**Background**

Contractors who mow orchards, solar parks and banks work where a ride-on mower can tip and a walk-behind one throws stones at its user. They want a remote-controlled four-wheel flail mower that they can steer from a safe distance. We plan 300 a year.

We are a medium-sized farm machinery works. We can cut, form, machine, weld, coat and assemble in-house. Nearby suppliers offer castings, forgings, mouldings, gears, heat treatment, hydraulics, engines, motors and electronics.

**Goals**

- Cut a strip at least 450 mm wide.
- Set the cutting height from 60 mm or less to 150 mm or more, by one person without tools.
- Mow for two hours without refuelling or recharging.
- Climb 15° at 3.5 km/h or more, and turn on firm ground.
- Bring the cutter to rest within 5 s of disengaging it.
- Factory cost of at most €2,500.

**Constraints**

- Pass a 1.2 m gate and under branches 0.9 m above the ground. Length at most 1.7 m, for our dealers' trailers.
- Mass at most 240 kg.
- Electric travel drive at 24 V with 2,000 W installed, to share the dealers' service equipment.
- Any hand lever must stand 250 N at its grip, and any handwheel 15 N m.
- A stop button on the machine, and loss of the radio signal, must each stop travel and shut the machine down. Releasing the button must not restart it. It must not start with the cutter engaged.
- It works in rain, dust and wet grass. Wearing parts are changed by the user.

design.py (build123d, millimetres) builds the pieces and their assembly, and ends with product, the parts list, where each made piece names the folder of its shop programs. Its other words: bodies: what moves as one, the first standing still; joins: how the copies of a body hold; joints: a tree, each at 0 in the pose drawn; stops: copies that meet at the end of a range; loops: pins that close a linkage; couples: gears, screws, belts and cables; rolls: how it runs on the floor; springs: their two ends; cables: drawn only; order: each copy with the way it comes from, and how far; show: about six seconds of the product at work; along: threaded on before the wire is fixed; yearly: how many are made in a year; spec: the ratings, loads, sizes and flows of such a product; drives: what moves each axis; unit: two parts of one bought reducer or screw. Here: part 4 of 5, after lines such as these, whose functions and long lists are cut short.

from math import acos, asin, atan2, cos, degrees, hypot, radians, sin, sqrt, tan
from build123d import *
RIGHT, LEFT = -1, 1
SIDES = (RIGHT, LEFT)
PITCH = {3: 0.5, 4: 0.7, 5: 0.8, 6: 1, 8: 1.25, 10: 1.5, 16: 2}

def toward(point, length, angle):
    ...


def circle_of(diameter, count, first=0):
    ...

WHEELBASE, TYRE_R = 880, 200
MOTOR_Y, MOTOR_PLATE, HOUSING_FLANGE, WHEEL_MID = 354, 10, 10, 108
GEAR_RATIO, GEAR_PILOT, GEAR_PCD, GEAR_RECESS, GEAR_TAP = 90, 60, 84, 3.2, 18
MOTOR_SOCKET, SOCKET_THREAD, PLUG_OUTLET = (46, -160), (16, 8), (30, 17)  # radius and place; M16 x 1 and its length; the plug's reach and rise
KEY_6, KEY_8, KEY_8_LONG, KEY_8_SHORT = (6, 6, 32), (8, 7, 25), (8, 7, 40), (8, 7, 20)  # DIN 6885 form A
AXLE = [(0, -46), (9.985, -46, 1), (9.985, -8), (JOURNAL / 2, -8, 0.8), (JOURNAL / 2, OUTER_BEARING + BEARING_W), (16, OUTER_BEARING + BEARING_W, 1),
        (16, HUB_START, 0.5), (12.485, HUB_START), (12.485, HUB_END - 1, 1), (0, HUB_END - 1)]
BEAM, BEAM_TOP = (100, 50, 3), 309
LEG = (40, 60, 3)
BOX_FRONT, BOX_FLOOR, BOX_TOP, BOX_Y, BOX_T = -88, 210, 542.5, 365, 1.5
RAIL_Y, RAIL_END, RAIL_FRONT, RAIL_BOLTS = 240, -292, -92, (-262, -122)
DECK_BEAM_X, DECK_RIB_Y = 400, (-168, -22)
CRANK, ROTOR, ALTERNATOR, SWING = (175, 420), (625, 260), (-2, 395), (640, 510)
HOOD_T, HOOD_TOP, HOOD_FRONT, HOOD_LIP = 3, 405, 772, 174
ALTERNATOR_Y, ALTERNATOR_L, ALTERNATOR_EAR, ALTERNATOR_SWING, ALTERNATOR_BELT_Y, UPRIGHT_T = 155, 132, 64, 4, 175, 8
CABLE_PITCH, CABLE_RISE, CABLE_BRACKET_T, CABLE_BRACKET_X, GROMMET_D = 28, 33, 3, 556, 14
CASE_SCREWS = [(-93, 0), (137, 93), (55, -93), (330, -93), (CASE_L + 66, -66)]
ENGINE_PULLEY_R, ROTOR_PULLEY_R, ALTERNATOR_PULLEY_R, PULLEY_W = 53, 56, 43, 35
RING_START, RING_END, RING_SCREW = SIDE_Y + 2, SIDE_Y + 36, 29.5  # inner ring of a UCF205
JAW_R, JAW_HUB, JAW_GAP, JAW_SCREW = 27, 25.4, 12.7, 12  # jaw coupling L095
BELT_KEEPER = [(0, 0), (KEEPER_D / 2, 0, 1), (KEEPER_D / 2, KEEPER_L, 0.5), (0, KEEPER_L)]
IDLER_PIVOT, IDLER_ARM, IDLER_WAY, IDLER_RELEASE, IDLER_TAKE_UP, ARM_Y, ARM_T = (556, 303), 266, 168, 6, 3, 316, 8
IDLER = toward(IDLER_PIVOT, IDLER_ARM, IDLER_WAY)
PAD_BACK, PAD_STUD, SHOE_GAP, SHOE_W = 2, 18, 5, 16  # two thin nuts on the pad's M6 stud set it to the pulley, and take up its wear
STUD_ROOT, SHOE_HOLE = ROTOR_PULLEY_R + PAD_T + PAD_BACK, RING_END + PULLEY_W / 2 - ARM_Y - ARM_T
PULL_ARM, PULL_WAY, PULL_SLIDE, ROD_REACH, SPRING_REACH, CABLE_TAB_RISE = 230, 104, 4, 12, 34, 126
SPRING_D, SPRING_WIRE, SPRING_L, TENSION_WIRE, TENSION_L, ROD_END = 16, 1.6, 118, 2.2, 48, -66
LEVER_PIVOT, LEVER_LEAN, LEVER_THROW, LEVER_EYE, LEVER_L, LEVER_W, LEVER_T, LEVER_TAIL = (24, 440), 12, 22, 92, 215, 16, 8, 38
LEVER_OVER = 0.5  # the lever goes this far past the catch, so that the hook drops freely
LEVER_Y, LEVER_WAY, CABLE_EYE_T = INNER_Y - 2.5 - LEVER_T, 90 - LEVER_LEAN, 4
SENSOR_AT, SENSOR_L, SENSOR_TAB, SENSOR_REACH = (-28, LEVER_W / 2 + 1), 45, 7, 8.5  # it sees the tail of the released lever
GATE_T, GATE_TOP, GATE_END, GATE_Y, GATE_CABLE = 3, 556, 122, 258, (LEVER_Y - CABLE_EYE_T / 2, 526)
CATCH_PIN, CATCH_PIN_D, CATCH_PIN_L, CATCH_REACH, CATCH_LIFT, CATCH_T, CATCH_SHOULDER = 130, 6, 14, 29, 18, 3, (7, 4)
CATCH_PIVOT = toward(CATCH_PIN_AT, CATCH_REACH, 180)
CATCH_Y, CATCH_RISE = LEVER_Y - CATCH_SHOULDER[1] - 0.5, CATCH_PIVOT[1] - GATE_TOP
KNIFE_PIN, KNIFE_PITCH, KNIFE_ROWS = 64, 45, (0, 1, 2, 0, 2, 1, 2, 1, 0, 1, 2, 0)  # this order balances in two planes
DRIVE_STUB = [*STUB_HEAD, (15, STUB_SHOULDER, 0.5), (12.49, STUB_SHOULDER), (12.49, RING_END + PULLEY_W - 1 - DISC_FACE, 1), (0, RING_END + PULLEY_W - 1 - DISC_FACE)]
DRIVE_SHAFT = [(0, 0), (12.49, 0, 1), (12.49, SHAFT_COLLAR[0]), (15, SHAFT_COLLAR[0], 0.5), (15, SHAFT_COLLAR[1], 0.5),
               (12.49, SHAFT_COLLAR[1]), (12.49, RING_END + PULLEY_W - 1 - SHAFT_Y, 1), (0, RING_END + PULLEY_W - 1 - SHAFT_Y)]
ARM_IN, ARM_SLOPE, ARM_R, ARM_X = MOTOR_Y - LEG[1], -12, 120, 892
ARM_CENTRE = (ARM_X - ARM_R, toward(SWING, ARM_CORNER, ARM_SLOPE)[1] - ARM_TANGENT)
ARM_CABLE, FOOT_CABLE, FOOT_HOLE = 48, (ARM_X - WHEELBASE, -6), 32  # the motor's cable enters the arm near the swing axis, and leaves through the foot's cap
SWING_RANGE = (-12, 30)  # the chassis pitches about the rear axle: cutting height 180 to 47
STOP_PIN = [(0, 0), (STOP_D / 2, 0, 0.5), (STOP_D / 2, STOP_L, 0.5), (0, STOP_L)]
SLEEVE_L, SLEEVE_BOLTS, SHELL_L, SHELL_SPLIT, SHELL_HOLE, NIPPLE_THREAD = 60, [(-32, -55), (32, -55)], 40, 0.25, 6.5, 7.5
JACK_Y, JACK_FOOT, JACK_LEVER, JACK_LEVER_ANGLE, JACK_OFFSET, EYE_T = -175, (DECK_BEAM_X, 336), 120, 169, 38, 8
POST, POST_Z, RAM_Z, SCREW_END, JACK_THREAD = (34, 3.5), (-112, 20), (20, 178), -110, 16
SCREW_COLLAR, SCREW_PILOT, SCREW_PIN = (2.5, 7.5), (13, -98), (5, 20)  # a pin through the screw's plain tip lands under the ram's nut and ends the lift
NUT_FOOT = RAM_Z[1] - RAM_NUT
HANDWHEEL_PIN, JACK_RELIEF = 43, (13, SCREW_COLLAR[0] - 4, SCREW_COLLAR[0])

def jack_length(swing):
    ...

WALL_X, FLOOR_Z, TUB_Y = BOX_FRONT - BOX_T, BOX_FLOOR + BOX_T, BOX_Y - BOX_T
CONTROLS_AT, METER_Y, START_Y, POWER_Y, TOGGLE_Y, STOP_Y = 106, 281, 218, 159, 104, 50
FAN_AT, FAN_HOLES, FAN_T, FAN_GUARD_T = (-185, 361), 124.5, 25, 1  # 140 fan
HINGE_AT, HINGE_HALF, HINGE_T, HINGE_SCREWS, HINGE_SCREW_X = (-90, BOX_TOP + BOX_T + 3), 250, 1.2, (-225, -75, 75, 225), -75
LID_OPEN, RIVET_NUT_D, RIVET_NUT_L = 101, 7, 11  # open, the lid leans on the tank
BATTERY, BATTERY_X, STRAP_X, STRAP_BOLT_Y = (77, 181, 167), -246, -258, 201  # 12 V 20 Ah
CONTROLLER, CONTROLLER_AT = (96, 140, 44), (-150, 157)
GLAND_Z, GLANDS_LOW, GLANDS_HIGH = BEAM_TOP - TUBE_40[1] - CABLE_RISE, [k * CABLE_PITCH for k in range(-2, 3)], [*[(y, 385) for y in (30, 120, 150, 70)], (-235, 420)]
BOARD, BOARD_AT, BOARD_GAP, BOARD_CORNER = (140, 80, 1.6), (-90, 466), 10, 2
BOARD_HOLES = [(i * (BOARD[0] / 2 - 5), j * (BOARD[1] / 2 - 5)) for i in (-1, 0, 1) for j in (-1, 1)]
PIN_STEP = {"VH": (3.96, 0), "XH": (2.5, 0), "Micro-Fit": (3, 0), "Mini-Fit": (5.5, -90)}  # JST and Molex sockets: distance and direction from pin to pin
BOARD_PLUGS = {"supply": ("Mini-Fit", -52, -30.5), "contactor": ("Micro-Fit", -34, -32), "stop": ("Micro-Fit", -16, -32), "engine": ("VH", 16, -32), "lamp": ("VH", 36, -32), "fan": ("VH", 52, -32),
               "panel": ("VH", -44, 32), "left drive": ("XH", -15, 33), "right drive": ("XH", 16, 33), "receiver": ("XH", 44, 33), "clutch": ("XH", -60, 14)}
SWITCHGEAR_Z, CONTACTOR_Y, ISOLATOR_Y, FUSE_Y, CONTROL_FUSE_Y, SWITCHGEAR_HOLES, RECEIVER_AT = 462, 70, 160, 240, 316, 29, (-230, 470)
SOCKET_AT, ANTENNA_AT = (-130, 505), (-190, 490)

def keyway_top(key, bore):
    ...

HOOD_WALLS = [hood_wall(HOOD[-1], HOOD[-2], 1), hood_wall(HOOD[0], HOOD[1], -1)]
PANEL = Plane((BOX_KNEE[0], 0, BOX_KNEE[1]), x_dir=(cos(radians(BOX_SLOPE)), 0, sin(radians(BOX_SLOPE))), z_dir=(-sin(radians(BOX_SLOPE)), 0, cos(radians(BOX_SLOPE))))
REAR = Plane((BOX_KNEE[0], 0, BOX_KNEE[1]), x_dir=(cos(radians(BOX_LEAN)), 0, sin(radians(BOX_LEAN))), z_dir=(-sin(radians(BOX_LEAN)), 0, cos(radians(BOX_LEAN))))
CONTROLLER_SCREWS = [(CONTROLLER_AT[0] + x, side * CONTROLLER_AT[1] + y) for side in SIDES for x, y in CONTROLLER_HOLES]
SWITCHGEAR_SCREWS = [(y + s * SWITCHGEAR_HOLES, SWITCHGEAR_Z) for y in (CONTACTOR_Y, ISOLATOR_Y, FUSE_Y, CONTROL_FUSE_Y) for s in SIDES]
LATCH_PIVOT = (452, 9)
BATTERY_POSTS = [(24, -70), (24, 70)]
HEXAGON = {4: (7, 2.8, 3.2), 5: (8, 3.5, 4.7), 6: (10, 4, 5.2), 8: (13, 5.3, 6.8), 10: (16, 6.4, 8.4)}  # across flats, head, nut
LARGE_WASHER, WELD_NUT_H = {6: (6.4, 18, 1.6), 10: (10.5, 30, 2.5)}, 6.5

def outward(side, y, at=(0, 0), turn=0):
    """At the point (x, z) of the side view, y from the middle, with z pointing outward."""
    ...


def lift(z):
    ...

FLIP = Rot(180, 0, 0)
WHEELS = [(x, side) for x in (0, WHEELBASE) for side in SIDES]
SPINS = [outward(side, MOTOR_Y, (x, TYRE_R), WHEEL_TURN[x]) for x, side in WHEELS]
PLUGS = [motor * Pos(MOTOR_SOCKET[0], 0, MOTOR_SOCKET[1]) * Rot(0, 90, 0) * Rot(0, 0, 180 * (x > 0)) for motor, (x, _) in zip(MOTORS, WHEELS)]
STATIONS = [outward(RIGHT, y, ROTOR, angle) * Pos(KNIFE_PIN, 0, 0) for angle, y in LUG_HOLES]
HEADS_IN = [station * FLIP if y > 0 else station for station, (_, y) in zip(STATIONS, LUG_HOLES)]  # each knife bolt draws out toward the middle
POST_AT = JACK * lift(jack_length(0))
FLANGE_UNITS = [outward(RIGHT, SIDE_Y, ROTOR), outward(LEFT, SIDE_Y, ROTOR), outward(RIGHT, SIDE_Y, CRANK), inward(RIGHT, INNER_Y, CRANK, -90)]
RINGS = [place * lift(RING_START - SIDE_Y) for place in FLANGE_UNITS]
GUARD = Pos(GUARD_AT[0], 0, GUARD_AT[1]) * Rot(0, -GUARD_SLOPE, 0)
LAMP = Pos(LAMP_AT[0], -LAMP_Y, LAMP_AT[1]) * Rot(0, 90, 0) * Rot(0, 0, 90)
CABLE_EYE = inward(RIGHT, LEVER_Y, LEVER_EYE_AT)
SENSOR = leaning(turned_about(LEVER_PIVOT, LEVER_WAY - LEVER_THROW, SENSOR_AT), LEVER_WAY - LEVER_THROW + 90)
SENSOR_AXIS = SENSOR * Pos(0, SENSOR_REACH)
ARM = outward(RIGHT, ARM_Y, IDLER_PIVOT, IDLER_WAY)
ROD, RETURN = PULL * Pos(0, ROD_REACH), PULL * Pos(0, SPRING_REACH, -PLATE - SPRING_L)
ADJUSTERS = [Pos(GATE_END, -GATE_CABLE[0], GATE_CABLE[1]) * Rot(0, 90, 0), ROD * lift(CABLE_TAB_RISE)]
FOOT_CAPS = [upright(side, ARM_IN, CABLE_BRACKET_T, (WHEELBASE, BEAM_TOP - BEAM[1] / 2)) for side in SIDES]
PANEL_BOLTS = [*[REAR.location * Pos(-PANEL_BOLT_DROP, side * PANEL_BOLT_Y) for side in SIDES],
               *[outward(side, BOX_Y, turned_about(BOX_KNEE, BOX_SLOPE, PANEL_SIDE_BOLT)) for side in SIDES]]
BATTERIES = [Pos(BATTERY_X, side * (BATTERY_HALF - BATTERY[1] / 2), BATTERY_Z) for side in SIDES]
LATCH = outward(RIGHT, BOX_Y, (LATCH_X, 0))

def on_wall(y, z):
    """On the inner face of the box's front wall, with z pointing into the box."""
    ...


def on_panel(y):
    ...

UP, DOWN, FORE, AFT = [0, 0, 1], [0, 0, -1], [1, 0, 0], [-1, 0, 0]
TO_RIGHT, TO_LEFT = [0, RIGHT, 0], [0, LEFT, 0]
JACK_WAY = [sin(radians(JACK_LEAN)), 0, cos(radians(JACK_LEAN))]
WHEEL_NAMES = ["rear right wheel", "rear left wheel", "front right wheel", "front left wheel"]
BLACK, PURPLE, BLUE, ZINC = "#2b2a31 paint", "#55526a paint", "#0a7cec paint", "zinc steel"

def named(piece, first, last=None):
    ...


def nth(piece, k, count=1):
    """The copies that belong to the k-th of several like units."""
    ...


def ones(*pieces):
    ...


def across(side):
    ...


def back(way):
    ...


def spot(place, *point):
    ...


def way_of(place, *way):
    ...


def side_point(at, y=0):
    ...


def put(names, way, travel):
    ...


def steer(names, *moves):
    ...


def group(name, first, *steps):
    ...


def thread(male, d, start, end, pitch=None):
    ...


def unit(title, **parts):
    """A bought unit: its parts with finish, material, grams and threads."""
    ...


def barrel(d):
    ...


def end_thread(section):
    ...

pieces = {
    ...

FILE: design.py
    **unit("spring pin ISO 8752 4 x 28", Handwheel_pin=("blackened steel", "spring steel", 2)), **unit("spring pin ISO 8752 5 x 20", Screw_pin=("blackened steel", "spring steel", 2)),
    **unit("large washer ISO 7093 M10", Idler_arm_washer=(ZINC, "steel", 12)), **unit("large washer ISO 7093 M6", Stud_washer=(ZINC, "steel", 3)),
    **{name: {"bought": "hexagon weld nut M8", "finish": finish, "material": "steel", "grams": 6, "threads": [thread(False, 8, (0, 0, 0), (0, 0, WELD_NUT_H))]} for name, finish in (("Bracket nut", BLACK), ("Panel nut", PURPLE))},
    **unit("shoulder screw DIN 923 M5 x 4", Catch_screw=(ZINC, "steel", 4, [thread(True, 5, (0, 0, 0), (0, 0, -7))])),
    **unit("blind rivet nut M5, flat head", Rivet_nut=(ZINC, "steel", 2, [thread(False, 5, (0, 0, -4), (0, 0, -RIVET_NUT_L))])),
    **unit("rubber grommet 10 for a 14 hole", Grommet=("black rubber", "rubber EPDM", 1)),
    **unit("ball bearing 6205-2RS, 25 x 52 x 15", Bearing_outer_ring=("steel", "steel", 88), Bearing_inner_ring=("steel", "steel", 40)),
    **unit("air-cooled petrol engine 224 cc 4.8 kW 3600 rpm with 24 V starter motor",
           Crankcase=("#4a4b52 paint", "aluminium", 6500), Crankshaft=("steel", "steel", 5000), Cylinder=("#35363c paint", "aluminium", 2800), Fan_shroud=(BLACK, "steel", 1200),
           Fuel_tank=("#a3acb8 paint", "steel", 1500), Tank_cap=("#b4b6c2 plastic", "PA6", 60), Muffler=("#1c1c22 paint", "steel", 1200), Muffler_cage=(BLACK, "steel", 450),
           Air_cleaner=("black plastic", "PP", 450)),
    **unit("permanent-magnet alternator 28 V 2000 W with constant-voltage regulator and pulley", Alternator=("aluminium", "aluminium", 2900), Alternator_rotor=("steel", "steel", 2000)),
    **unit("jaw coupling hub L095, bore 20", Engine_jaw=("blackened steel", "sintered steel", 380, [thread(False, 6, (JAW_R, 0, JAW_SCREW), (keyway_top(KEY_6, 20), 0, JAW_SCREW))])),
    **unit("jaw coupling hub L095, bore 25", Shaft_jaw=("blackened steel", "sintered steel", 350, [thread(False, 6, (JAW_R, 0, JAW_SCREW), (keyway_top(KEY_8, 25), 0, JAW_SCREW))])),
    **unit("urethane spider for jaw coupling L095, 33 N m", Spider=("#2a5fb0 rubber", "TPU", 18)),
    **unit("right-angle hybrid motor plug M16, keyed, IP67, 24 V 45 A", Motor_plug=("black plastic", "PA6-GF30", 25, [thread(False, SOCKET_THREAD[0], (0, 0, 0), (0, 0, SOCKET_THREAD[1] + 1), 1)])),
    **unit("planetary gearbox 90:1 with brushless motor 24 V 500 W 5000 rpm, Hall sensors and spring-applied brake with hand release",
           Gearbox=(BLACK, "aluminium", 1500, [thread(False, 8, (*p, 0), (*p, -GEAR_TAP)) for p in circle_of(GEAR_PCD, 4, 45)]), Gearbox_output=("steel", "steel", 700),
           Motor_stator=(BLACK, "aluminium", 1500, [thread(True, SOCKET_THREAD[0], (MOTOR_SOCKET[0], 0, MOTOR_SOCKET[1]), (MOTOR_SOCKET[0] + SOCKET_THREAD[1], 0, MOTOR_SOCKET[1]), 1)]),
           Motor_rotor=("steel", "steel", 650), Motor_brake=("#3a3a40 paint", "steel", 550)),
    **unit("solid rubber tiller tyre 4.00-8", Tyre=("#303036 rubber", "rubber NR", 5000)),
    **unit("flange bearing unit UCF205, sealed", Flange_bearing=("#30405a paint", "cast iron", 650), Flange_bearing_ring=("steel", "steel", 150, [thread(False, 6, (0, 17, RING_SCREW), (0, 12.5, RING_SCREW))])),
    **unit("push-on end cap for UCF205", Bearing_cap=("black rubber", "TPE", 25)),
    **unit("flat idler pulley 76 x 35 with sealed bearings", Idler_wheel=(ZINC, "steel", 380), Idler_hub=("steel", "steel", 40)),
    **unit("flanged plain bush 18 x 20 x 12, PTFE-lined", Boss_bush=("bronze", "bronze", 8)),
    **unit("moulded brake pad 22 x 35 on a steel back with M6 stud", Brake_pad=("#6b5a48 plastic", "phenolic laminate", 7),
           Pad_back=(ZINC, "steel", 16, [thread(True, 6, (STUD_ROOT + PAD_STUD, 0, PULLEY_W / 2), (STUD_ROOT, 0, PULLEY_W / 2))])),
    **unit("inductive proximity sensor M8, 24 V 0.2 A PNP, IP67", Clutch_sensor=("chrome", "stainless steel 304", 15, [thread(True, 8, (0, 0, 0), (0, 0, SENSOR_L), 1)])),
    **unit("aramid-cord mower V-belt A 13 x 1280 Li, for clutching by a back-side idler", Cutter_belt=("black rubber", "rubber CR", 150)),
    **unit("cogged V-belt AX 13 x 610 Li", Alternator_belt=("black rubber", "rubber EPDM", 70)),
    **unit("lip seal 32 x 47 x 7", Lip_seal=("black rubber", "rubber NBR", 12)), **unit("circlip DIN 471 25 x 1.2", Circlip=("blackened steel", "spring steel", 3)),
    **unit("circlip DIN 472 52 x 2", Housing_circlip=("blackened steel", "spring steel", 8)),
    **unit("parallel key DIN 6885 A 6 x 6 x 32", Small_key=("steel", "steel", 9)), **unit("parallel key DIN 6885 A 8 x 7 x 40", Hub_key=("steel", "steel", 17)),
    **unit("parallel key DIN 6885 A 8 x 7 x 25", Pulley_key=("steel", "steel", 10)), **unit("parallel key DIN 6885 A 8 x 7 x 20", Coupling_key=("steel", "steel", 8)),
    **unit("sintered bronze bush 12 x 18 x 12", Guide_bush=("bronze", "sintered bronze", 12)),
    **unit("thrust ball bearing 51101, 12 x 26 x 9", Thrust_race=("steel", "steel", 8), Thrust_balls=("steel", "steel", 14)),
    **unit("three-spoke handwheel 115, bore 12", Handwheel=("chrome", "aluminium", 160)), **unit("push-on ball knob 36", Ball_knob=("black rubber", "TPE", 18)),
    **unit("push-on lever grip 16 x 8", Grip=("black rubber", "TPE", 35)),
    **unit("self-adhesive EPDM foam strip 8 x 4", Gasket=("black rubber", "foam", 8)), **unit("snap-in louvred filter unit 148, IP54", Filter=("black plastic", "ABS", 130)),
    **unit("grease nipple M6 with long thread", Grease_nipple=(ZINC, "steel", 4, [thread(True, 6, (0, 0, 0), (0, 0, -NIPPLE_THREAD))])),
    **unit("Bowden cable eye terminal 6", Cable_eye=(ZINC, "steel", 9)), **unit("Bowden cable stud terminal M6", Cable_stud=(ZINC, "steel", 20, [thread(True, 6, (0, 0, ROD_END), (0, 0, ROD_END + 25))])),
    **unit("Bowden cable adjuster M6", Cable_adjuster=(ZINC, "steel", 10, [thread(True, 6, (0, 0, 16), (0, 0, -16))])),
    **unit("LED work lamp 24 V 10 W", Lamp=("#26282b paint", "aluminium", 220), Lamp_lens=("clear", "PC", 10)),
    **unit("steel piano hinge 44 x 500", Hinge_leaf=(BLACK, "steel DC01", 130), Lid_leaf=(BLACK, "steel DC01", 110)),
    **unit("over-centre toggle latch 90 with spring catch", Latch_base=("chrome", "steel", 25), Latch_lever=("chrome", "steel", 30)),
    **unit("keeper plate for toggle latch", Latch_keeper=("chrome", "steel", 6)),
    **unit("sealed lead-acid battery 12 V 20 Ah", Battery=("#1d1d20 plastic", "ABS", 5800)),
    **unit("dual brushless motor controller 24 V 2 x 45 A with brake outputs", Motor_controller=("aluminium", "aluminium", 620)),
    **unit("DC contactor 24 V 200 A", Contactor=("black plastic", "PBT-GF30", 300)), **unit("battery isolator switch 24 V 150 A", Isolator=("#b5231d plastic", "PA6-GF30", 140)),
    **unit("fuse holder with 100 A fuse", Fuse_holder=("black plastic", "PA6-GF30", 60)), **unit("fuse holder with 10 A fuse", Control_fuse=("black plastic", "PA6-GF30", 40)),
    **unit("radio receiver 2.4 GHz 5 V, 6 channels with failsafe", Receiver=("#1f3a2c plastic", "ABS", 18)),
    **unit("fan 140 x 25, 24 V 3 W", Fan=("black plastic", "PBT-GF30", 170)), **unit("finger guard for a 140 fan", Fan_guard=("black plastic", "PA6", 12)),
    **unit("snap-in battery meter 24 V", Battery_meter=("#22252b plastic", "ABS", 30)),
    **unit("two-pole push button 19, 24 V 3 A", Start_button=("#d0506a plastic", "PC", 20, barrel(19))),
    **unit("latching push button 22, 24 V 3 A", Power_button=("chrome", "stainless steel 304", 32, barrel(22))),
    **unit("push switch 12, 24 V 2 A", Lamp_switch=("chrome", "stainless steel 304", 9, barrel(12))),
    **unit("emergency stop button 22, 24 V 10 A, normally closed", Stop_switch=("black plastic", "PA6", 50, barrel(22)), Stop_knob=("#d8202c plastic", "PA6", 14)),
    **unit("charging socket 19, 28 V 10 A, with cap", Charging_socket=("black plastic", "PA6", 18, barrel(19))),
    **unit("puck antenna 2.4 GHz", Antenna=("black plastic", "ASA", 30, barrel(12))),
    **unit("panel nut M22 x 1", Switch_nut_M22=(ZINC, "brass", 6, [thread(False, 22, (0, 0, 0), (0, 0, 4), 1)])),
    **unit("panel nut M19 x 1", Switch_nut_M19=(ZINC, "brass", 4, [thread(False, 19, (0, 0, 0), (0, 0, 3), 1)])),
    **unit("panel nut M12 x 1", Switch_nut_M12=(ZINC, "brass", 2, [thread(False, 12, (0, 0, 0), (0, 0, 3), 1)])),
    **unit("gland lock nut M16 x 1.5", Gland_nut=("black plastic", "PA6", 2, [thread(False, 16, (0, 0, 0), (0, 0, 5), 1.5)])),
    **unit("hand radio transmitter 2.4 GHz with stop key and magnet", Transmitter=("#202226 plastic", "ABS", 120), Transmitter_keys=("#d8202c plastic", "ABS", 8)),
}
for name, section in (("Axle", AXLE), ("Drive stub", DRIVE_STUB), ("Drive shaft", DRIVE_SHAFT), ("Stop pin", STOP_PIN), ("Belt keeper", BELT_KEEPER)):
    pieces[name]["threads"] = end_thread(section)
pieces["Jack screw"]["threads"] = [thread(True, JACK_THREAD, (0, 0, SCREW_PILOT[1]), (0, 0, JACK_RELIEF[1]))]
pieces["Ram"]["threads"] = [thread(False, JACK_THREAD, (0, 0, RAM_Z[1]), (0, 0, NUT_FOOT))]

KNIVES = range(2 * len(KNIFE_ROWS))
DRIVE_UNITS = [[*nth("Gearbox", k), *nth("Motor stator", k), *nth("Motor brake", k), *nth("Axle housing", k), *nth("Housing screw", k, 4), *nth("Bearing outer ring", k, 2),
                *nth("Bearing spacer", k), *nth("Housing circlip", k), *nth("Lip seal", k), *nth("Motor plug", k)] for k in range(4)]
PAIRS = lambda *names: [copy for name in names for copy in named(name, 1, 2)]
bodies = {
    "frame": ones("Rear beam"),
    "swing frame": [*ones("Cross tube", "Front arm", "Left front arm", "Push bar", "Lamp tab", "Lamp", "Lamp lens", "Lamp bolt", "Lamp nut"), "Pivot bush-13", "Pivot bolt-13", "Pivot nut-13", *DRIVE_UNITS[2], *DRIVE_UNITS[3],
                    *named("Grommet", 6, 9), *PAIRS("Jack lever", "Arm head", "Arm foot", "Foot cap", "Front motor plate", "Gusset", "Bumper tube", "Ball knob", "Stop pin", "Stop washer", "Stop bolt")],
    "ram": ones("Ram", "Ram eye"),
    "post": ones("Post", "Post cap", "Post eye", "Guide bush", "Thrust race"),
    "handwheel": ones("Jack screw", "Screw pin", "Handwheel", "Handwheel pin", "Thrust balls"),
    "crank": [*ones("Crankshaft", "Coupling pulley", "Engine jaw", "Spider", "Shaft jaw", "Coupling key", "Drive shaft", "Engine pulley"), "Small key-5", "Pulley key-2",
              *named("Flange bearing ring", 3, 4), *named("Set screw", 3, 6), "End washer-6", "End bolt-6"],
    "alternator": ones("Alternator rotor"),
    "rotor": [*ones("Rotor tube", "Drive stub", "Idle stub", "Rotor pulley", "Pulley key"), *PAIRS("Rotor disc", "Flange bearing ring", "Set screw"), *named("Stub screw", 1, 8), *named("Knife lug", 1, 24),
              *named("Pivot bush", 1, 12), *named("Pivot bolt", 1, 12), *named("Pivot nut", 1, 12), "End washer-5", "End bolt-5"],
    **{f"knife {k + 1}": nth("Knife", k) for k in KNIVES},
    "idler arm": [*ones("Idler arm", "Idler boss", "Pull lug", "Brake shoe", "Brake pad", "Pad back", "Idler hub", "Idler bolt", "Idler nut"), *PAIRS("Boss bush", "Pad nut")],
    "pull rod": ones("Cable stud", "Stud washer", "Stud nut"),
    "idler": ones("Idler wheel"),
    "clutch lever": ones("Clutch lever", "Grip", "Catch pin", "Cable eye", "Eye bolt", "Eye nut"),  # its eye swivels on the bolt
    "catch": ones("Catch"),
    **{wheel: [*[f"{name}-{k + 1}" for name in ("Gearbox output", "Axle", "Circlip", "Small key", "Hub key", "Hub", "Hub flange", "Tyre", "End washer", "End bolt")],
               *nth("Bearing inner ring", k, 2), *nth("Wheel disc", k, 2), *nth("Rim bolt", k, 6), *nth("Rim washer", k, 6), *nth("Rim nut", k, 6)] for k, wheel in enumerate(WHEEL_NAMES)},
    **{f"{wheel} motor": nth("Motor rotor", k) for k, wheel in enumerate(WHEEL_NAMES)},
    "lid": [*ones("Lid", "Lid leaf", "Gasket", "Latch keeper", "Transmitter", "Transmitter keys"), *named("Latch rivet", 3, 4)],
    "latch": ones("Latch lever"),
}

# MIG welds, but for the spot-welded hinge leaf and battery tray.
# The bare sleeves are on the cross tube before its arms are welded on; their half bushes go in after the coat.
# The welded rotor is trued at both ends, and balanced to G16 with its marked stubs and its knives on; the slugs that are welded on differ for each rotor
welds = [("Deck-1", "Rear beam-1"), ("Deck-1", "Deck beam-1"), ("Alternator upright-1", "Deck-1"), ("Push bar-1", "Bumper tube-1"), ("Push bar-1", "Bumper tube-2"),
         ("Gate-1", "Top tube-1"), ("Gate-1", "Shaft guard-1"), ("Catch tab-1", "Gate-1"), *[(name, "Idler arm-1") for name in ones("Idler boss", "Pull lug", "Brake shoe")],
         *[(nut, "Panel-1") for nut in named("Panel nut", 1, len(PANEL_BOLTS))], ("Lid seat-1", "Box tub-1"),
         ("Cable bracket-1", "Deck beam-1"), ("Cable bracket-2", "Hood-1"), *[(sleeve, f"Rail-{k + 1}") for k in range(2) for sleeve in nth("Rail sleeve", k, 2)],
         *[(name, "Right side plate-1") for name in ones("Shaft guard", "Gate", "Cable tab", "Spring tab", "Sensor tab")], ("Lamp tab-1", "Front arm-1"), ("Guard plate-1", "Guard rim-1"),
         ("Post cap-1", "Post-1"), ("Post eye-1", "Post-1"), ("Ram eye-1", "Ram-1"), ("Rear wall-1", "Box tub-1"), ("Battery tray-1", "Box tub-1"), ("Lid leaf-1", "Lid-1"),
         *[(lug, "Rotor tube-1") for lug in named("Knife lug", 1, 24)], *[(f"Hub flange-{k}", f"Hub-{k}") for k in range(1, 5)]]
for k, plate, wall, arm in ((1, "Right side plate-1", "Right wall-1", "Front arm-1"), (2, "Left side plate-1", "Left wall-1", "Left front arm-1")):
    welds += [(plate, other) for other in ("Rear beam-1", "Deck beam-1", "Hood-1", f"Rear leg-{k}", f"Skid-{k}")] + [(wall, other) for other in ones("Box tub", "Rear wall", "Lid seat")]
    welds += [(plate, nut) for nut in nth("Bracket nut", k - 1, 2) + nth("Bracket nut", k + 1, 2)] + [(arm, f"{name}-{k}") for name in ("Arm head", "Arm foot", "Gusset", "Bumper tube")]
    welds += [(f"{a}-{k}", f"{b}-1") for a, b in (("Rear leg", "Rear beam"), ("Rear leg", "Top tube"), ("Rear motor plate", "Rear beam"), ("Rear motor plate", "Rail tube"), ("Rail", "Rail tube"),
                                                  ("Deck rib", "Rear beam"), ("Deck rib", "Deck beam"), ("Deck rib", "Deck"),
                                                  ("Hood rib", "Hood"), ("Jack lug", "Deck"), ("Jack lever", "Cross tube"), ("Arm head", "Cross tube"), ("Guard foot", "Guard rim"), ("Rotor disc", "Rotor tube"))]
    welds += [(f"{a}-{k}", f"{b}-{k}") for a, b in (("Leg cap", "Rear leg"), ("Front motor plate", "Arm foot"), ("Foot cap", "Arm foot"), ("Sleeve flange", "Sleeve"))]
FLOOR_UNITS, ALL_UNITS = len(CONTROLLER_SCREWS), len(CONTROLLER_SCREWS + SWITCHGEAR_SCREWS)
FLOOR_NUTS, WALL_NUTS = named("Unit nut", 1, FLOOR_UNITS), named("Unit nut", FLOOR_UNITS + 1, ALL_UNITS) + named("Standoff", 1, len(BOARD_HOLES))
presses = [("Guide bush-1", "Post cap-1"), ("Catch pin-1", "Clutch lever-1"), ("Handwheel pin-1", "Jack screw-1"), ("Screw pin-1", "Jack screw-1"), ("Grip-1", "Clutch lever-1"), ("Bearing cap-1", "Flange bearing-2"), *[(knob, "Push bar-1") for knob in PAIRS("Ball knob")],
           *[(bush, "Idler boss-1") for bush in PAIRS("Boss bush")], *[(f"Lip seal-{k}", f"Axle housing-{k}") for k in range(1, 5)],
           *[(ring, f"Axle-{k + 1}") for k in range(4) for ring in nth("Bearing inner ring", k, 2)],
           *[(nut, "Box tub-1") for nut in PAIRS("Strap nut") + FLOOR_NUTS + WALL_NUTS]]
joins = [*[[*pair, "weld"] for pair in welds], *[[*pair, "press"] for pair in presses], *[[f"Circlip-{k}", f"Axle-{k}", "snap"] for k in range(1, 5)],
         *[[f"Housing circlip-{k}", f"Axle housing-{k}", "snap"] for k in range(1, 5)],
         *[[nut, "Top tube-1", "crimp"] for nut in named("Rivet nut", 1, len(HINGE_SCREWS))], ["Battery meter-1", "Panel-1", "snap"], ["Vent screen-1", "Belt cover-1", "glue"],
         ["Filter-1", "Left wall-1", "snap"], ["Gasket-1", "Lid-1", "glue"],
         ["Receiver-1", "Box tub-1", "glue"],  # by double-sided foam tape
         ["Lamp lens-1", "Lamp-1", "glue"], ["Transmitter keys-1", "Transmitter-1", "glue"],  # held inside their bought units
         ["Transmitter-1", "Lid-1", "magnet"]]


def hinge(name, on, at, axis=TO_LEFT, moves=None, **more):
    return {"name": name, "type": "hinge", "on": on, "moves": moves or name, "at": at, "axis": axis, **more}


JACK_TRAVEL = [jack_length(swing) - jack_length(0) for swing in SWING_RANGE[::-1]]
JACK_TURNS = [360 * mm / PITCH[JACK_THREAD] for mm in JACK_TRAVEL]
CLUTCH_RANGE = [-LEVER_OVER, LEVER_THROW]
ARM_RANGE, ROD_RANGE = ([angle * travel / LEVER_THROW for angle in CLUTCH_RANGE] for travel in (IDLER_RELEASE, PULL_SLIDE))

joints = [
    hinge("swing", "frame", side_point(SWING), TO_RIGHT, "swing frame", range=list(SWING_RANGE)),
    hinge("jack foot", "frame", side_point(JACK_FOOT, JACK_Y), moves="ram", range=[-1, 9.5]),
    {"name": "jack", "type": "slide", "on": "ram", "moves": "post", "at": spot(POST_AT, 0, 0, POST_Z[0]), "axis": JACK_WAY, "range": JACK_TRAVEL},
    hinge("handwheel", "post", spot(POST_AT, 0, 0, POST_Z[1]), JACK_WAY, range=JACK_TURNS, holds_by=["Ram-1", "Jack screw-1"]),
    hinge("crank", "frame", side_point(CRANK, -150), TO_RIGHT),
    hinge("alternator", "frame", side_point(ALTERNATOR, -ALTERNATOR_Y), TO_RIGHT),
    hinge("rotor", "frame", side_point(ROTOR), TO_RIGHT),
    *[hinge(f"knife {k + 1}", "rotor", spot(STATIONS[k // 2], 0, 0, 0), slack=True, holds_by="load") for k in KNIVES],
    hinge("catch", "frame", side_point(CATCH_PIVOT, -CATCH_Y), TO_RIGHT, range=[0, CATCH_LIFT], holds_by="hand"),
    hinge("clutch", "frame", side_point(LEVER_PIVOT, -LEVER_Y), moves="clutch lever", range=CLUTCH_RANGE, after={"catch": CATCH_LIFT}, holds_by=["Catch-1", "Catch pin-1"]),
    hinge("idler arm", "frame", side_point(IDLER_PIVOT, -ARM_Y), TO_RIGHT, range=ARM_RANGE),
    {"name": "pull rod", "type": "slide", "on": "idler arm", "moves": "pull rod", "at": spot(ROD, 0, 0, 0), "axis": way_of(ROD, 0, 0, -1), "range": ROD_RANGE},
    hinge("idler", "idler arm", side_point(IDLER, -RING_END - PULLEY_W / 2), TO_RIGHT),
    *[hinge(wheel + end, "swing frame" if x else "frame", [x, side * (MOTOR_Y + z), TYRE_R]) for end, z in (("", 30), (" motor", -130)) for wheel, (x, side) in zip(WHEEL_NAMES, WHEELS)],
    hinge("latch", "frame", spot(LATCH, 0, *LATCH_PIVOT), FORE, range=[0, 40], holds_by=["Latch base-1", "Latch lever-1"]),
    hinge("lid", "frame", side_point(HINGE_AT), range=[0, LID_OPEN], after={"latch": 40}, holds_by="hand"),
]


def lead(d, finish, *stops):
    """A cable through stops (point, direction), which lie on the frame unless a body is named after them."""
    return {"d": d, "finish": finish, "through": [[stop[2] if len(stop) > 2 else "frame", list(stop[0]), list(stop[1])] for stop in stops]}


def leaving(place, *point):
    return spot(place, *point), way_of(place, 0, 0, 1)


def reaching(place, *point):
    return spot(place, *point), way_of(place, 0, 0, -1)


def board_pin(name, pin):
    """A pin of one of the control board's sockets; pins count from its middle."""
    series, *middle = BOARD_PLUGS[name]
    step, angle = PIN_STEP[series]
    return toward(middle, step * pin, angle)


def plug(name, pin=0):
    return on_wall(*BOARD_AT), *board_pin(name, pin), BOARD_GAP - BOX_T + BOARD[2]


def stud(y, height, side):
    return on_wall(y, SWITCHGEAR_Z), -12 * side, 0, height + 8


def pole(k, side):
    return BATTERIES[k], *BATTERY_POSTS[side > 0], BATTERY[2] + 6


def terminal(side, x, y):
    return Pos(CONTROLLER_AT[0] + x, side * (CONTROLLER_AT[1] + y), FLOOR_Z), 0, 0, CONTROLLER[2]


def behind(y, depth):
    return on_panel(y) * lift(-depth) * FLIP, 0, 0, 0


def through_gland(y, z=GLAND_Z):
    return ((WALL_X - 10, y, z), FORE), ((BOX_FRONT + 28, y, z), FORE)


def over_hood(y):
    """Through the grommet under the deck, up behind the hood, and through the grommet on top of it."""
    return (((DECK_BEAM_X + 4, y, GLAND_Z), FORE), ((444, y, 280), UP), ((462, y, 375), (0.5, 0, 0.85)), ((CABLE_BRACKET_X - 6, y, HOOD_TOP + CABLE_RISE), FORE), ((630, y, 445), FORE))


def through_arm(k):
    """Beside the cross tube, so that it twists as the arms swing, then down inside the front arm, and out of its foot to the motor's plug."""
    side, middle, entry = SIDES[k], ARM_IN + LEG[1] / 2, toward(SWING, ARM_CABLE, ARM_SLOPE)
    bend = [(side_point(toward(ARM_CENTRE, ARM_R, a), side * middle), (sin(radians(a)), 0, -cos(radians(a)))) for a in (90 + ARM_SLOPE, 45 + ARM_SLOPE / 2, 0)]
    stops = [((676, side * 70, 476), (0.4, side * 0.8, 0.45)), *[(side_point(entry, side * y), across(side)) for y in (150, ARM_IN + 4)],
             (side_point(toward(entry, 32, ARM_SLOPE), side * (middle + 4)), ARM_WAY), *bend, ((ARM_X, side * (middle + 5), BEAM_TOP), DOWN),
             *[(spot(FOOT_CAPS[k], *FOOT_CABLE, z), across(-side)) for z in (-3, 6)[::side]], at_plug(k + 2)]
    return [(*stop, "swing frame") for stop in stops]


def at_plug(k):
    return spot(PLUGS[k], PLUG_OUTLET[0], 0, PLUG_OUTLET[1]), way_of(PLUGS[k], -1, 0, 0)


ARM_WAY = [cos(radians(ARM_SLOPE)), 0, sin(radians(ARM_SLOPE))]
RED, DARK, GREY = "red rubber", "black rubber", "grey rubber"
SHEATH = [leaving(ADJUSTERS[0], 0, 0, 32), ((250, -GATE_CABLE[0], 572), (0.97, 0, 0.2)), reaching(ADJUSTERS[1], 0, 0, 32)]
LAMP_PLUG = [((520, -185, 428), (0.94, -0.12, 0.3)), ((590, -195, 451), (0.94, -0.12, 0.3))]
ALTERNATOR_BACK = ALTERNATOR_L - ALTERNATOR_Y
CONTROLLER_END = CONTROLLER_AT[1] - CONTROLLER[1] / 2
# 24 V traction rail: two 12 V 20 Ah batteries in series -> 100 A fuse -> isolator -> contactor -> both controllers, in 16 and 10 mm2; 25 A in level mowing, 64 A at most.
#   The 28 V 71 A alternator feeds it behind the fuse and carries all of that; the batteries float on its regulator, start the engine and bridge dips.
#   The starter hangs on the isolator. Both return by the crankcase and its 16 mm2 lead to battery minus; the box is earthed on a floor bolt.
# Each controller (2 x 45 A) drives the two motors of its side (26 A rated, 43 A for seconds), and takes no more than 32 A from the rail, so that full torque is had at
#   turning and climbing speed. One sheathed cable a motor, with a keyed plug, holds three 2.5 mm2 phases, the Hall lines and the 24 V 0.5 A brake pair.
# 24 V control rail, 3 A: isolator -> 10 A fuse -> control board and charging socket. The board's relays switch the contactor coil, starter solenoid, ignition stop
#   and lamp; the fan runs from it. The leads from the board's other sockets have two cores or more.
#   Supply (Mini-Fit Jr, 9 A), contactor and stop loop (Micro-Fit 3.0, 5 A, two and three pins) have latched plugs that fit no other socket; like plugs have like pins.
# 5 V rail, 0.5 A, made on the board: processor and receiver. The board sends each controller its speed pulses and enable line.
# The stop button lies in series with a self-holding relay that feeds the contactor's coil: pressed, or with the radio lost, the contactor drops, the brakes close and the
#   ignition is earthed. Letting it go starts nothing: only the start button's second pole sets that relay again, and the processor reads it.
# The starter relay's coil is fed through the clutch sensor, so the engine starts only with the cutter released.
cables = [
    lead(6, RED, leaving(*pole(0, 1)), ((-222, 0, 410), TO_LEFT), reaching(*pole(1, -1))),
    lead(8, RED, leaving(*pole(1, 1)), ((-200, 220, 440), (0.5, 0.8, 0.4)), reaching(*stud(FUSE_Y, 24, 1))),
    lead(8, RED, leaving(*stud(FUSE_Y, 24, -1)), ((-166, 200, SWITCHGEAR_Z), TO_RIGHT), reaching(*stud(ISOLATOR_Y, 38, 1))),
    lead(8, RED, leaving(*stud(ISOLATOR_Y, 38, -1)), ((-180, 115, SWITCHGEAR_Z), TO_RIGHT), reaching(*stud(CONTACTOR_Y, 52, 1))),
    lead(6, RED, leaving(*stud(CONTACTOR_Y, 52, -1)), ((-180, 90, 400), (0, 0.6, -0.8)), reaching(*terminal(LEFT, 16, 50))),
    lead(6, RED, leaving(*stud(CONTACTOR_Y, 52, -1)), ((-184, -40, 390), (0, -0.9, -0.4)), reaching(*terminal(RIGHT, 16, 50))),
    lead(6, DARK, leaving(*pole(0, -1)), ((-195, -185, 415), (0.8, -0.6, 0)), ((-166, -205, 350), DOWN), reaching(*terminal(RIGHT, -16, 50))),
    lead(6, DARK, leaving(*terminal(RIGHT, -26, 50)), ((-186, -120, 310), TO_LEFT), ((-186, 120, 310), TO_LEFT), reaching(*terminal(LEFT, -16, 50))),
    lead(6, DARK, leaving(*pole(0, -1)), ((-235, -200, 420), TO_RIGHT), ((-258, -240, 350), DOWN), ((RAIL_BOLTS[0], -RAIL_Y, FLOOR_Z + HEXAGON[8][1]), DOWN)),
    lead(8, DARK, leaving(*pole(0, -1)), ((-205, -120, 425), TO_LEFT), ((-170, 30, 400), (0.6, 0.75, -0.3)), *through_gland(*GLANDS_HIGH[3]), ((CRANK[0] - 104, 0, 420), FORE)),
    lead(8, DARK, ((ALTERNATOR[0] + 20, ALTERNATOR_BACK, ALTERNATOR[1]), TO_LEFT), ((CRANK[0] - 104, 2, ALTERNATOR[1]), FORE)),
    *[lead(10, DARK, ((-140, side * CONTROLLER_END, 234), across(-side)), *through_gland(side * 2 * CABLE_PITCH), ((66, side * 110, 204), across(side)), at_plug(k)) for k, side in enumerate(SIDES)],
    *[lead(10, DARK, ((-164, side * CONTROLLER_END, 234), across(-side)), *through_gland(side * CABLE_PITCH), *over_hood(side * CABLE_PITCH), *through_arm(k)) for k, side in enumerate(SIDES)],
    lead(5, DARK, leaving(*plug("lamp")), ((-160, -70, 370), (0, 0.4, -0.9)), ((-150, -5, 275), DOWN), *through_gland(0), *over_hood(0)[:2], ((450, -60, 360), (0.2, -0.8, 0.5)), *LAMP_PLUG,
         ((688, -225, 480), (0.6, -0.7, 0.4), "swing frame"), ((715, -305, 528), (0.6, -0.6, 0.5), "swing frame"), (spot(LAMP, 0, 42, -66), FORE, "swing frame")),
    lead(12, "#f0641e rubber", *LAMP_PLUG),
    lead(8, RED, leaving(*stud(FUSE_Y, 24, -1)), ((-172, 190, 415), TO_RIGHT), ((-150, 70, 370), TO_RIGHT), *through_gland(*GLANDS_HIGH[0]), ((ALTERNATOR[0] - 16, ALTERNATOR_BACK, ALTERNATOR[1]), TO_RIGHT)),
    lead(6, DARK, leaving(*plug("engine")), ((-145, -30, 405), TO_LEFT), ((-145, 80, 385), TO_LEFT), *through_gland(*GLANDS_HIGH[1]), ((10, 95, 450), (0.4, -0.3, 0.85)), ((50, 20, 502), TO_RIGHT)),
    lead(8, RED, leaving(*stud(ISOLATOR_Y, 38, -1)), ((-176, 149, 424), DOWN), *through_gland(*GLANDS_HIGH[2]), ((20, 125, 470), (0.4, -0.3, 0.85)), ((57, 20, 522), TO_RIGHT)),
    lead(4, RED, leaving(*stud(ISOLATOR_Y, 38, -1)), ((-172, 226, 488), TO_LEFT), reaching(*stud(CONTROL_FUSE_Y, 24, -1))),
    lead(4, RED, leaving(*stud(CONTROL_FUSE_Y, 24, 1)), ((-165, 280, 420), TO_RIGHT), ((-190, 40, 420), TO_RIGHT), reaching(*plug("supply", -0.5))),
    lead(4, DARK, leaving(*plug("supply", 0.5)), ((-168, 30, 370), (0, 0.8, -0.6)), ((-172, 170, 325), (0, 0.9, -0.4)), reaching(*terminal(LEFT, -26, 50))),
    lead(3, GREY, leaving(*plug("contactor")), ((-130, -10, 450), TO_LEFT), ((-115, CONTACTOR_Y - 22, SWITCHGEAR_Z), TO_LEFT)),
    lead(4, GREY, leaving(*plug("stop", -0.5)), ((-165, -15, 445), TO_LEFT), reaching(*behind(STOP_Y, 44))),
    lead(3, GREY, leaving(*plug("stop", 1)), ((-160, 0, 470), TO_LEFT), ((-190, START_Y - 45, 468), (-0.2, 0.9, -0.3)), reaching(*behind(START_Y, 32))),
    lead(4, GREY, leaving(*plug("clutch")), ((-140, -80, 455), TO_RIGHT), ((-135, -200, 420), TO_RIGHT), *through_gland(*GLANDS_HIGH[4]), ((-44, -240, 445), UP), ((-58, -260, 474), TO_RIGHT),
         reaching(SENSOR_AXIS, 0, 0, SENSOR_L)),
    *[lead(3, GREY, leaving(*plug("panel", pin)), ((-150 - 4 * pin, 10, 505), TO_LEFT), ((-185, y - 45, 492 - depth / 2), (-0.2, 0.9, -0.3)), reaching(*behind(y, depth)))
      for pin, y, depth in ((2, TOGGLE_Y, 24), (-2, POWER_Y, 34), (1, START_Y, 32), (0, METER_Y - 12, 20), (-1, METER_Y + 12, 20))],
    *[lead(4, GREY, leaving(*plug(name)), ((-150, -60 + 40 * side, 430), DOWN), reaching(*terminal(side, 0, -50))) for name, side in (("right drive", RIGHT), ("left drive", LEFT))],
    lead(4, GREY, leaving(*plug("receiver")), ((-124, -165, 490), TO_RIGHT), ((WALL_X - 7, RECEIVER_AT[0] + 24, RECEIVER_AT[1]), TO_RIGHT)),
    lead(3, DARK, leaving(on_wall(*RECEIVER_AT), 0, 8, 14), ((-160, -150, 522), TO_LEFT), ((-170, 250, 522), TO_LEFT), (spot(outward(LEFT, BOX_Y, ANTENNA_AT), 0, 0, -18), TO_LEFT)),
    lead(3, DARK, leaving(*plug("fan")), ((-135, -200, 428), TO_RIGHT), ((FAN_AT[0] + 48, 30 - TUB_Y, FAN_AT[1] + 86), TO_RIGHT), ((FAN_AT[0] + 48, 14 - TUB_Y, FAN_AT[1] + 70), DOWN)),
    lead(4, RED, reaching(outward(LEFT, BOX_Y, SOCKET_AT), 0, 3, -24), ((-165, 305, 495), (-0.8, 0, -0.6)), ((-165, 325, 462), (0.7, 0.3, -0.6)), reaching(*stud(CONTROL_FUSE_Y, 24, 1))),
    lead(4, DARK, reaching(outward(LEFT, BOX_Y, SOCKET_AT), 0, -3, -24), ((-180, 290, 440), DOWN), reaching(*terminal(LEFT, -26, 50))),
    # the clutch's Bowden cable: sheath and wire. The wire pulls at the bolt that the lever's eye swivels on, and runs in line with the idler arm's lug into the stud.
    lead(7, DARK, *SHEATH),
    lead(2, "steel", (spot(CABLE_EYE, 3, 0, CABLE_EYE_T / 2), FORE, "clutch lever"), leaving(ADJUSTERS[0], 0, 0, -16), *SHEATH,
         reaching(ADJUSTERS[1], 0, 0, -16), (*reaching(ROD, 0, 0, PULL_SLIDE + 30), "idler arm"), (*reaching(ROD, 0, 0, PULL_SLIDE + 20), "pull rod")),
]


def both(piece, travel, count=1, way=1):
    """Steps for the right and the left copies, each from its own side."""
    return [put(nth(piece, k, count), across(way * side), travel) for k, side in enumerate(SIDES)]


def station_steps(k):
    radial = way_of(STATIONS[k], 1, 0, 0)
    return [put(nth("Pivot bolt", k), way_of(HEADS_IN[k], 0, 0, 1), 37), put(nth("Pivot nut", k), way_of(HEADS_IN[k], 0, 0, -1), 18)], [
        group(f"knives {k + 1}", nth("Pivot bush", k), put(f"Knife-{2 * k + 1}", TO_RIGHT, 15), put(f"Knife-{2 * k + 2}", TO_LEFT, 15)), put(f"@knives {k + 1}", radial, 60)]


def drive_steps(k):
    out, n = across(WHEELS[k][1]), k + 1
    ring = lambda j: [f"Bearing outer ring-{2 * k + j}", f"Bearing inner ring-{2 * k + j}"]
    return [group(f"axle {n}", f"Axle-{n}", put(ring(2), back(out), 110), put(f"Axle housing-{n}", out, 150), put(f"Bearing spacer-{n}", back(out), 95), put(ring(1), back(out), 70),
                  put(f"Circlip-{n}", back(out), 55), put(f"Housing circlip-{n}", back(out), 55), put(f"Lip seal-{n}", out, 85),
                  put(f"Small key-{n}", way_of(SPINS[k], 1, 0, 0), 15), put(f"Hub key-{n}", way_of(SPINS[k], 1, 0, 0), 15)),
            put(f"@axle {n}", out, 70),
            steer([f"{name}-{n}" for name in ("Gearbox", "Gearbox output", "Motor stator", "Motor rotor", "Motor brake")], (0, -50 * WHEELS[k][1], 0), (0, 0, -200)),
            put(nth("Housing screw", k, 4), out, 60), put(nth("Motor plug", k), way_of(PLUGS[k], 0, 0, 1), 15)]


def wheel_steps(k):
    out, n = across(WHEELS[k][1]), k + 1
    return [group(f"wheel {n}", f"Hub-{n}", put(f"Hub flange-{n}", out, 50), put(f"Wheel disc-{2 * n - 1}", out, 90), put(f"Tyre-{n}", out, 110), put(f"Wheel disc-{2 * n}", out, 60),
                  put(nth("Rim bolt", k, 6), back(out), 50), put(nth("Rim washer", k, 6), out, 50), put(nth("Rim nut", k, 6), out, 50)),
            put(f"@wheel {n}", out, 100), put(f"End washer-{n}", out, 20), put(f"End bolt-{n}", out, 35)]


def bracket_steps(first):
    return [put(nth("Bracket bolt", k, 2), across(-side), 30) for k, side in enumerate(SIDES, first)]


def shell_steps(k):
    slid = {"aside": {name: [0, -(SHELL_L + 2) * SIDES[k], 0] for name in nth("Sleeve", k) + nth("Sleeve flange", k)}}
    return [put(shell, way, 40) | slid for shell, way in zip(nth("Sleeve bush", k, 2), (UP, DOWN))]


def along_rod(length):
    return way_of(ROD, 0, 0, length)


def flange_steps(k, *fasteners):
    out = way_of(FLANGE_UNITS[k], 0, 0, 1)
    return [put([f"Flange bearing-{k + 1}", f"Flange bearing ring-{k + 1}"], out, 130), put(list(fasteners) or nth("Flange nut", k, 4), out, 60)]


def set_screw(k, travel=12):
    return put(nth("Set screw", k), way_of(RINGS[k], 0, 1, 0), travel)


PANEL_OUT, REAR_OUT = list(PANEL.z_dir), list(REAR.z_dir)
order = [
    # chassis weldment
    {"put": ["Rear beam-1"]}, put(PAIRS("Rear leg"), UP, 40), put(PAIRS("Leg cap"), UP, 30), put("Top tube-1", UP, 80), *both("Rear motor plate", 30), put("Rail tube-1", DOWN, 120), put(PAIRS("Rail"), AFT, 30),
    put(named("Rail sleeve", 1, 4), DOWN, 35), put("Right side plate-1", FORE, 120), put("Left side plate-1", FORE, 120), put("Deck beam-1", UP, 250), put(PAIRS("Deck rib"), UP, 250),
    put("Deck-1", UP, 300), put("Hood-1", UP, 330), put(PAIRS("Hood rib"), UP, 100), put(PAIRS("Skid"), DOWN, 80),
    *[put(name, TO_LEFT, 30) for name in ones("Cable tab", "Spring tab", "Sensor tab")], put("Shaft guard-1", UP, 80), put("Alternator upright-1", TO_LEFT, 60), put(PAIRS("Jack lug"), UP, 60),
    put("Gate-1", UP, 60), put("Catch tab-1", UP, 30), *[put(nth("Bracket nut", k, 2), across(side), 15) for k, side in enumerate(SIDES * 2)],
    put("Cable bracket-1", DOWN, 30), put("Cable bracket-2", UP, 30), put(named("Rivet nut", 1, len(HINGE_SCREWS)), UP, 15), put(named("Grommet", 1, 5), AFT, 12),
    # swing frame, jack and guard
    group("swing frame", "Cross tube-1", put("Jack lever-2", TO_RIGHT, 220), put("Jack lever-1", TO_RIGHT, 220),
          *[step for k, side in enumerate(SIDES) for step in (
              group(f"sleeve {k + 1}", nth("Sleeve", k), put(nth("Sleeve flange", k), across(side), 30)), put(f"@sleeve {k + 1}", across(side), 150))],
          *both("Arm head", 80), put(ones("Front arm", "Left front arm"), ARM_WAY, 30), put(PAIRS("Arm foot"), DOWN, 30), *both("Foot cap", 15, 1, -1), *both("Front motor plate", 30), put(PAIRS("Gusset"), DOWN, 30),
          put(PAIRS("Bumper tube"), FORE, 30), put("Push bar-1", FORE, 30), put("Lamp tab-1", UP, 30), *shell_steps(0), *shell_steps(1), put(PAIRS("Grease nipple"), UP, 15),
          *[put([f"Grommet-{k}", f"Grommet-{k + 2}"], across(-side), 12) for k, side in enumerate(SIDES, 6)]),
    put("@swing frame", UP, 400), *bracket_steps(0), *[steer(nth("Stop pin", k), (0, -46 * side, 0), (70, 0, 0), (0, 0, 300)) for k, side in enumerate(SIDES)],
    *both("Stop washer", 20), *both("Stop bolt", 30),
    group("guard", "Guard rim-1", put("Guard plate-1", way_of(GUARD, -1, 0, 0), 230), *both("Guard foot", 20)), put("@guard", UP, 200),
    *bracket_steps(2),
    group("jack", "Post-1", put("Post cap-1", JACK_WAY, 20), put("Post eye-1", FORE, 20), put("Guide bush-1", JACK_WAY, 20),
          put(ones("Thrust race", "Thrust balls"), back(JACK_WAY), 150),
          group("ram", "Ram-1", put("Ram eye-1", back(JACK_WAY), 20), put("Jack screw-1", JACK_WAY, 70), put("Screw pin-1", TO_LEFT, 30)), put("@ram", back(JACK_WAY), 175),
          put("Handwheel-1", JACK_WAY, 35), put("Handwheel pin-1", TO_LEFT, 70), put(named("Pivot bush", 13, 14), TO_RIGHT, 25)),
    put("@jack", [-0.6, 0, 0.8], 120), *[steer(f"Pivot bolt-{k}", (0, -70, 0), (x, 0, 0), (0, 0, 350)) for k, x in ((13, 62), (14, 25))],
    steer(named("Pivot nut", 13, 14), (0, 80, 0), (0, 0, 350)),
    # rotor
    group("rotor", "Rotor tube-1", *both("Rotor disc", 30), *[put(nth("Knife lug", k, 2), way_of(station, 1, 0, 0), 30) for k, station in enumerate(STATIONS)],
          *[step for k in range(len(STATIONS)) for step in station_steps(k)[1] + station_steps(k)[0]]),
    *both("Flange bolt", 40, 4, -1), put("Idler arm bolt-1", TO_LEFT, 70),
    put("@rotor", DOWN, 300), put("Drive stub-1", TO_RIGHT, 70), put("Idle stub-1", TO_LEFT, 70), *both("Stub screw", 70, 4), *flange_steps(0), *flange_steps(1), set_screw(0), set_screw(1),
    put("Bearing cap-1", TO_LEFT, 35),
    *[put(names, list(wall.z_dir * way), travel) for k, wall in enumerate(HOOD_WALLS)
      for names, way, travel in ((nth("Curtain", k), 1, 20), (nth("Curtain strip", k), 1, 20), (nth("Curtain bolt", k, 5), 1, 25), (nth("Curtain nut", k, 5), -1, 14))],
    # wheel drives
    *[step for k in range(4) for step in drive_steps(k)],
    # clutch
    put(PAIRS("Keeper bolt"), TO_LEFT, 140), put(PAIRS("Belt keeper"), TO_RIGHT, 25),
    group("idler arm", "Idler arm-1", put("Idler boss-1", TO_LEFT, 20), put("Pull lug-1", TO_LEFT, 20), put("Brake shoe-1", TO_RIGHT, 20), put("Boss bush-1", TO_LEFT, 20), put("Boss bush-2", TO_RIGHT, 20),
          group("pad", ones("Brake pad", "Pad back"), put("Pad nut-1", way_of(ARM, 1, 0, 0), 25)), put("@pad", way_of(ARM, -1, 0, 0), 20), put("Pad nut-2", way_of(ARM, 1, 0, 0), 15),
          put(ones("Idler hub", "Idler wheel"), TO_RIGHT, 30), put("Idler bolt-1", TO_RIGHT, 70), put("Idler nut-1", TO_LEFT, 25)),
    put("Idler spacer-1", TO_RIGHT, 60), put("@idler arm", TO_RIGHT, 90), put("Idler arm washer-1", TO_RIGHT, 45), put("Idler arm nut-1", TO_RIGHT, 45),
    steer("Cable stud-1", along_rod(70), (0, 60, 0), (0, 0, 300)), *[steer(name, along_rod(-travel), (0, 60, 0), (0, 0, -250)) for name, travel in (("Tension spring-1", 64), ("Stud washer-1", 20), ("Stud nut-1", 20))],
    put("Idler spring-1", AFT, 40),
    group("lever", "Clutch lever-1", put("Catch pin-1", TO_LEFT, 15), put("Pivot bush-15", TO_LEFT, 15)), steer("@lever", (38, 0, 25), (0, 0, 150)),
    put("Lever washer-1", DOWN, 50), put("Lever bolt-1", TO_RIGHT, 40), put("Lever washer-2", TO_LEFT, 22), put("Lever nut-1", TO_LEFT, 22),
    put("Catch-1", UP, 30), put("Catch screw-1", TO_RIGHT, 20), put("Grip-1", [sin(radians(LEVER_LEAN)), 0, cos(radians(LEVER_LEAN))], 70),
    put("Sensor nut-1", TO_LEFT, 30), group("sensor", "Clutch sensor-1", put("Sensor nut-2", way_of(SENSOR, 0, 0, -1), 20)), steer("@sensor", way_of(SENSOR, 0, 0, 14), (-200, 0, 0)),
    put("Eye bolt-1", TO_RIGHT, 25), put("Cable eye-1", TO_LEFT, 20), put("Eye nut-1", TO_LEFT, 20),
    *[step for k, place in enumerate(ADJUSTERS) for step in (group(f"adjuster {k + 1}", nth("Cable adjuster", k), put(nth("Adjuster nut", k), way_of(place, 0, 0, -1), 25)),
                                                             put(f"@adjuster {k + 1}", way_of(place, 0, 0, 1), 25), put(nth("Adjuster nut", k + 2), way_of(place, 0, 0, -1), 15))],
    # drive shaft and alternator
    *flange_steps(3, *named("Through bolt", 1, 4)), put("Drive shaft-1", TO_RIGHT, 110), *flange_steps(2), set_screw(2), set_screw(3, 90),
    steer("Coupling key-1", (15, 0, 0), (0, 90, 0)), put("Shaft jaw-1", TO_LEFT, 90), put("Set screw-6", FORE, 90), put("Spider-1", TO_LEFT, 70),
    put(ones("Alternator", "Alternator rotor"), TO_LEFT, 60), put(PAIRS("Alternator washer"), TO_LEFT, 130), put(PAIRS("Alternator bolt"), TO_LEFT, 150),
    # engine and belts
    group("engine", ones("Crankcase", "Crankshaft", "Cylinder", "Fan shroud", "Fuel tank", "Tank cap", "Muffler", "Muffler cage", "Air cleaner"),
          put("Small key-5", FORE, 15), put("Coupling pulley-1", TO_RIGHT, 50), put("Engine jaw-1", TO_RIGHT, 35), put("Set screw-5", FORE, 15), put("Nut bar-1", AFT, 40), put("Nut bar-2", FORE, 40)),
    steer("@engine", (0, 80, 0), (25, 0, 0), (0, 0, 450)), put(named("Engine bolt", 1, 4), DOWN, 40),
    put(PAIRS("Pulley key"), FORE, 15), put(ones("Engine pulley", "Rotor pulley"), TO_RIGHT, 45), put(named("End washer", 5, 6), TO_RIGHT, 20), put(named("End bolt", 5, 6), TO_RIGHT, 35),
    {"put": ["Alternator belt-1"], "in_place": "wound"},  # an endless belt, slipped through the open coupling as the engine slides in
    put("Alternator guard-1", AFT, 200), put(PAIRS("Guard bolt"), UP, 20),
    {"put": PAIRS("Cutter belt"), "in_place": "wound"},  # endless belts, slid on inside the keepers together with their pulleys
    group("belt cover", "Belt cover-1", put("Vent screen-1", TO_LEFT, 100)), put("@belt cover", TO_RIGHT, 110), put(named("Cover washer", 1, len(CASE_SCREWS)), TO_RIGHT, 15), put(named("Cover bolt", 1, len(CASE_SCREWS)), TO_RIGHT, 20),
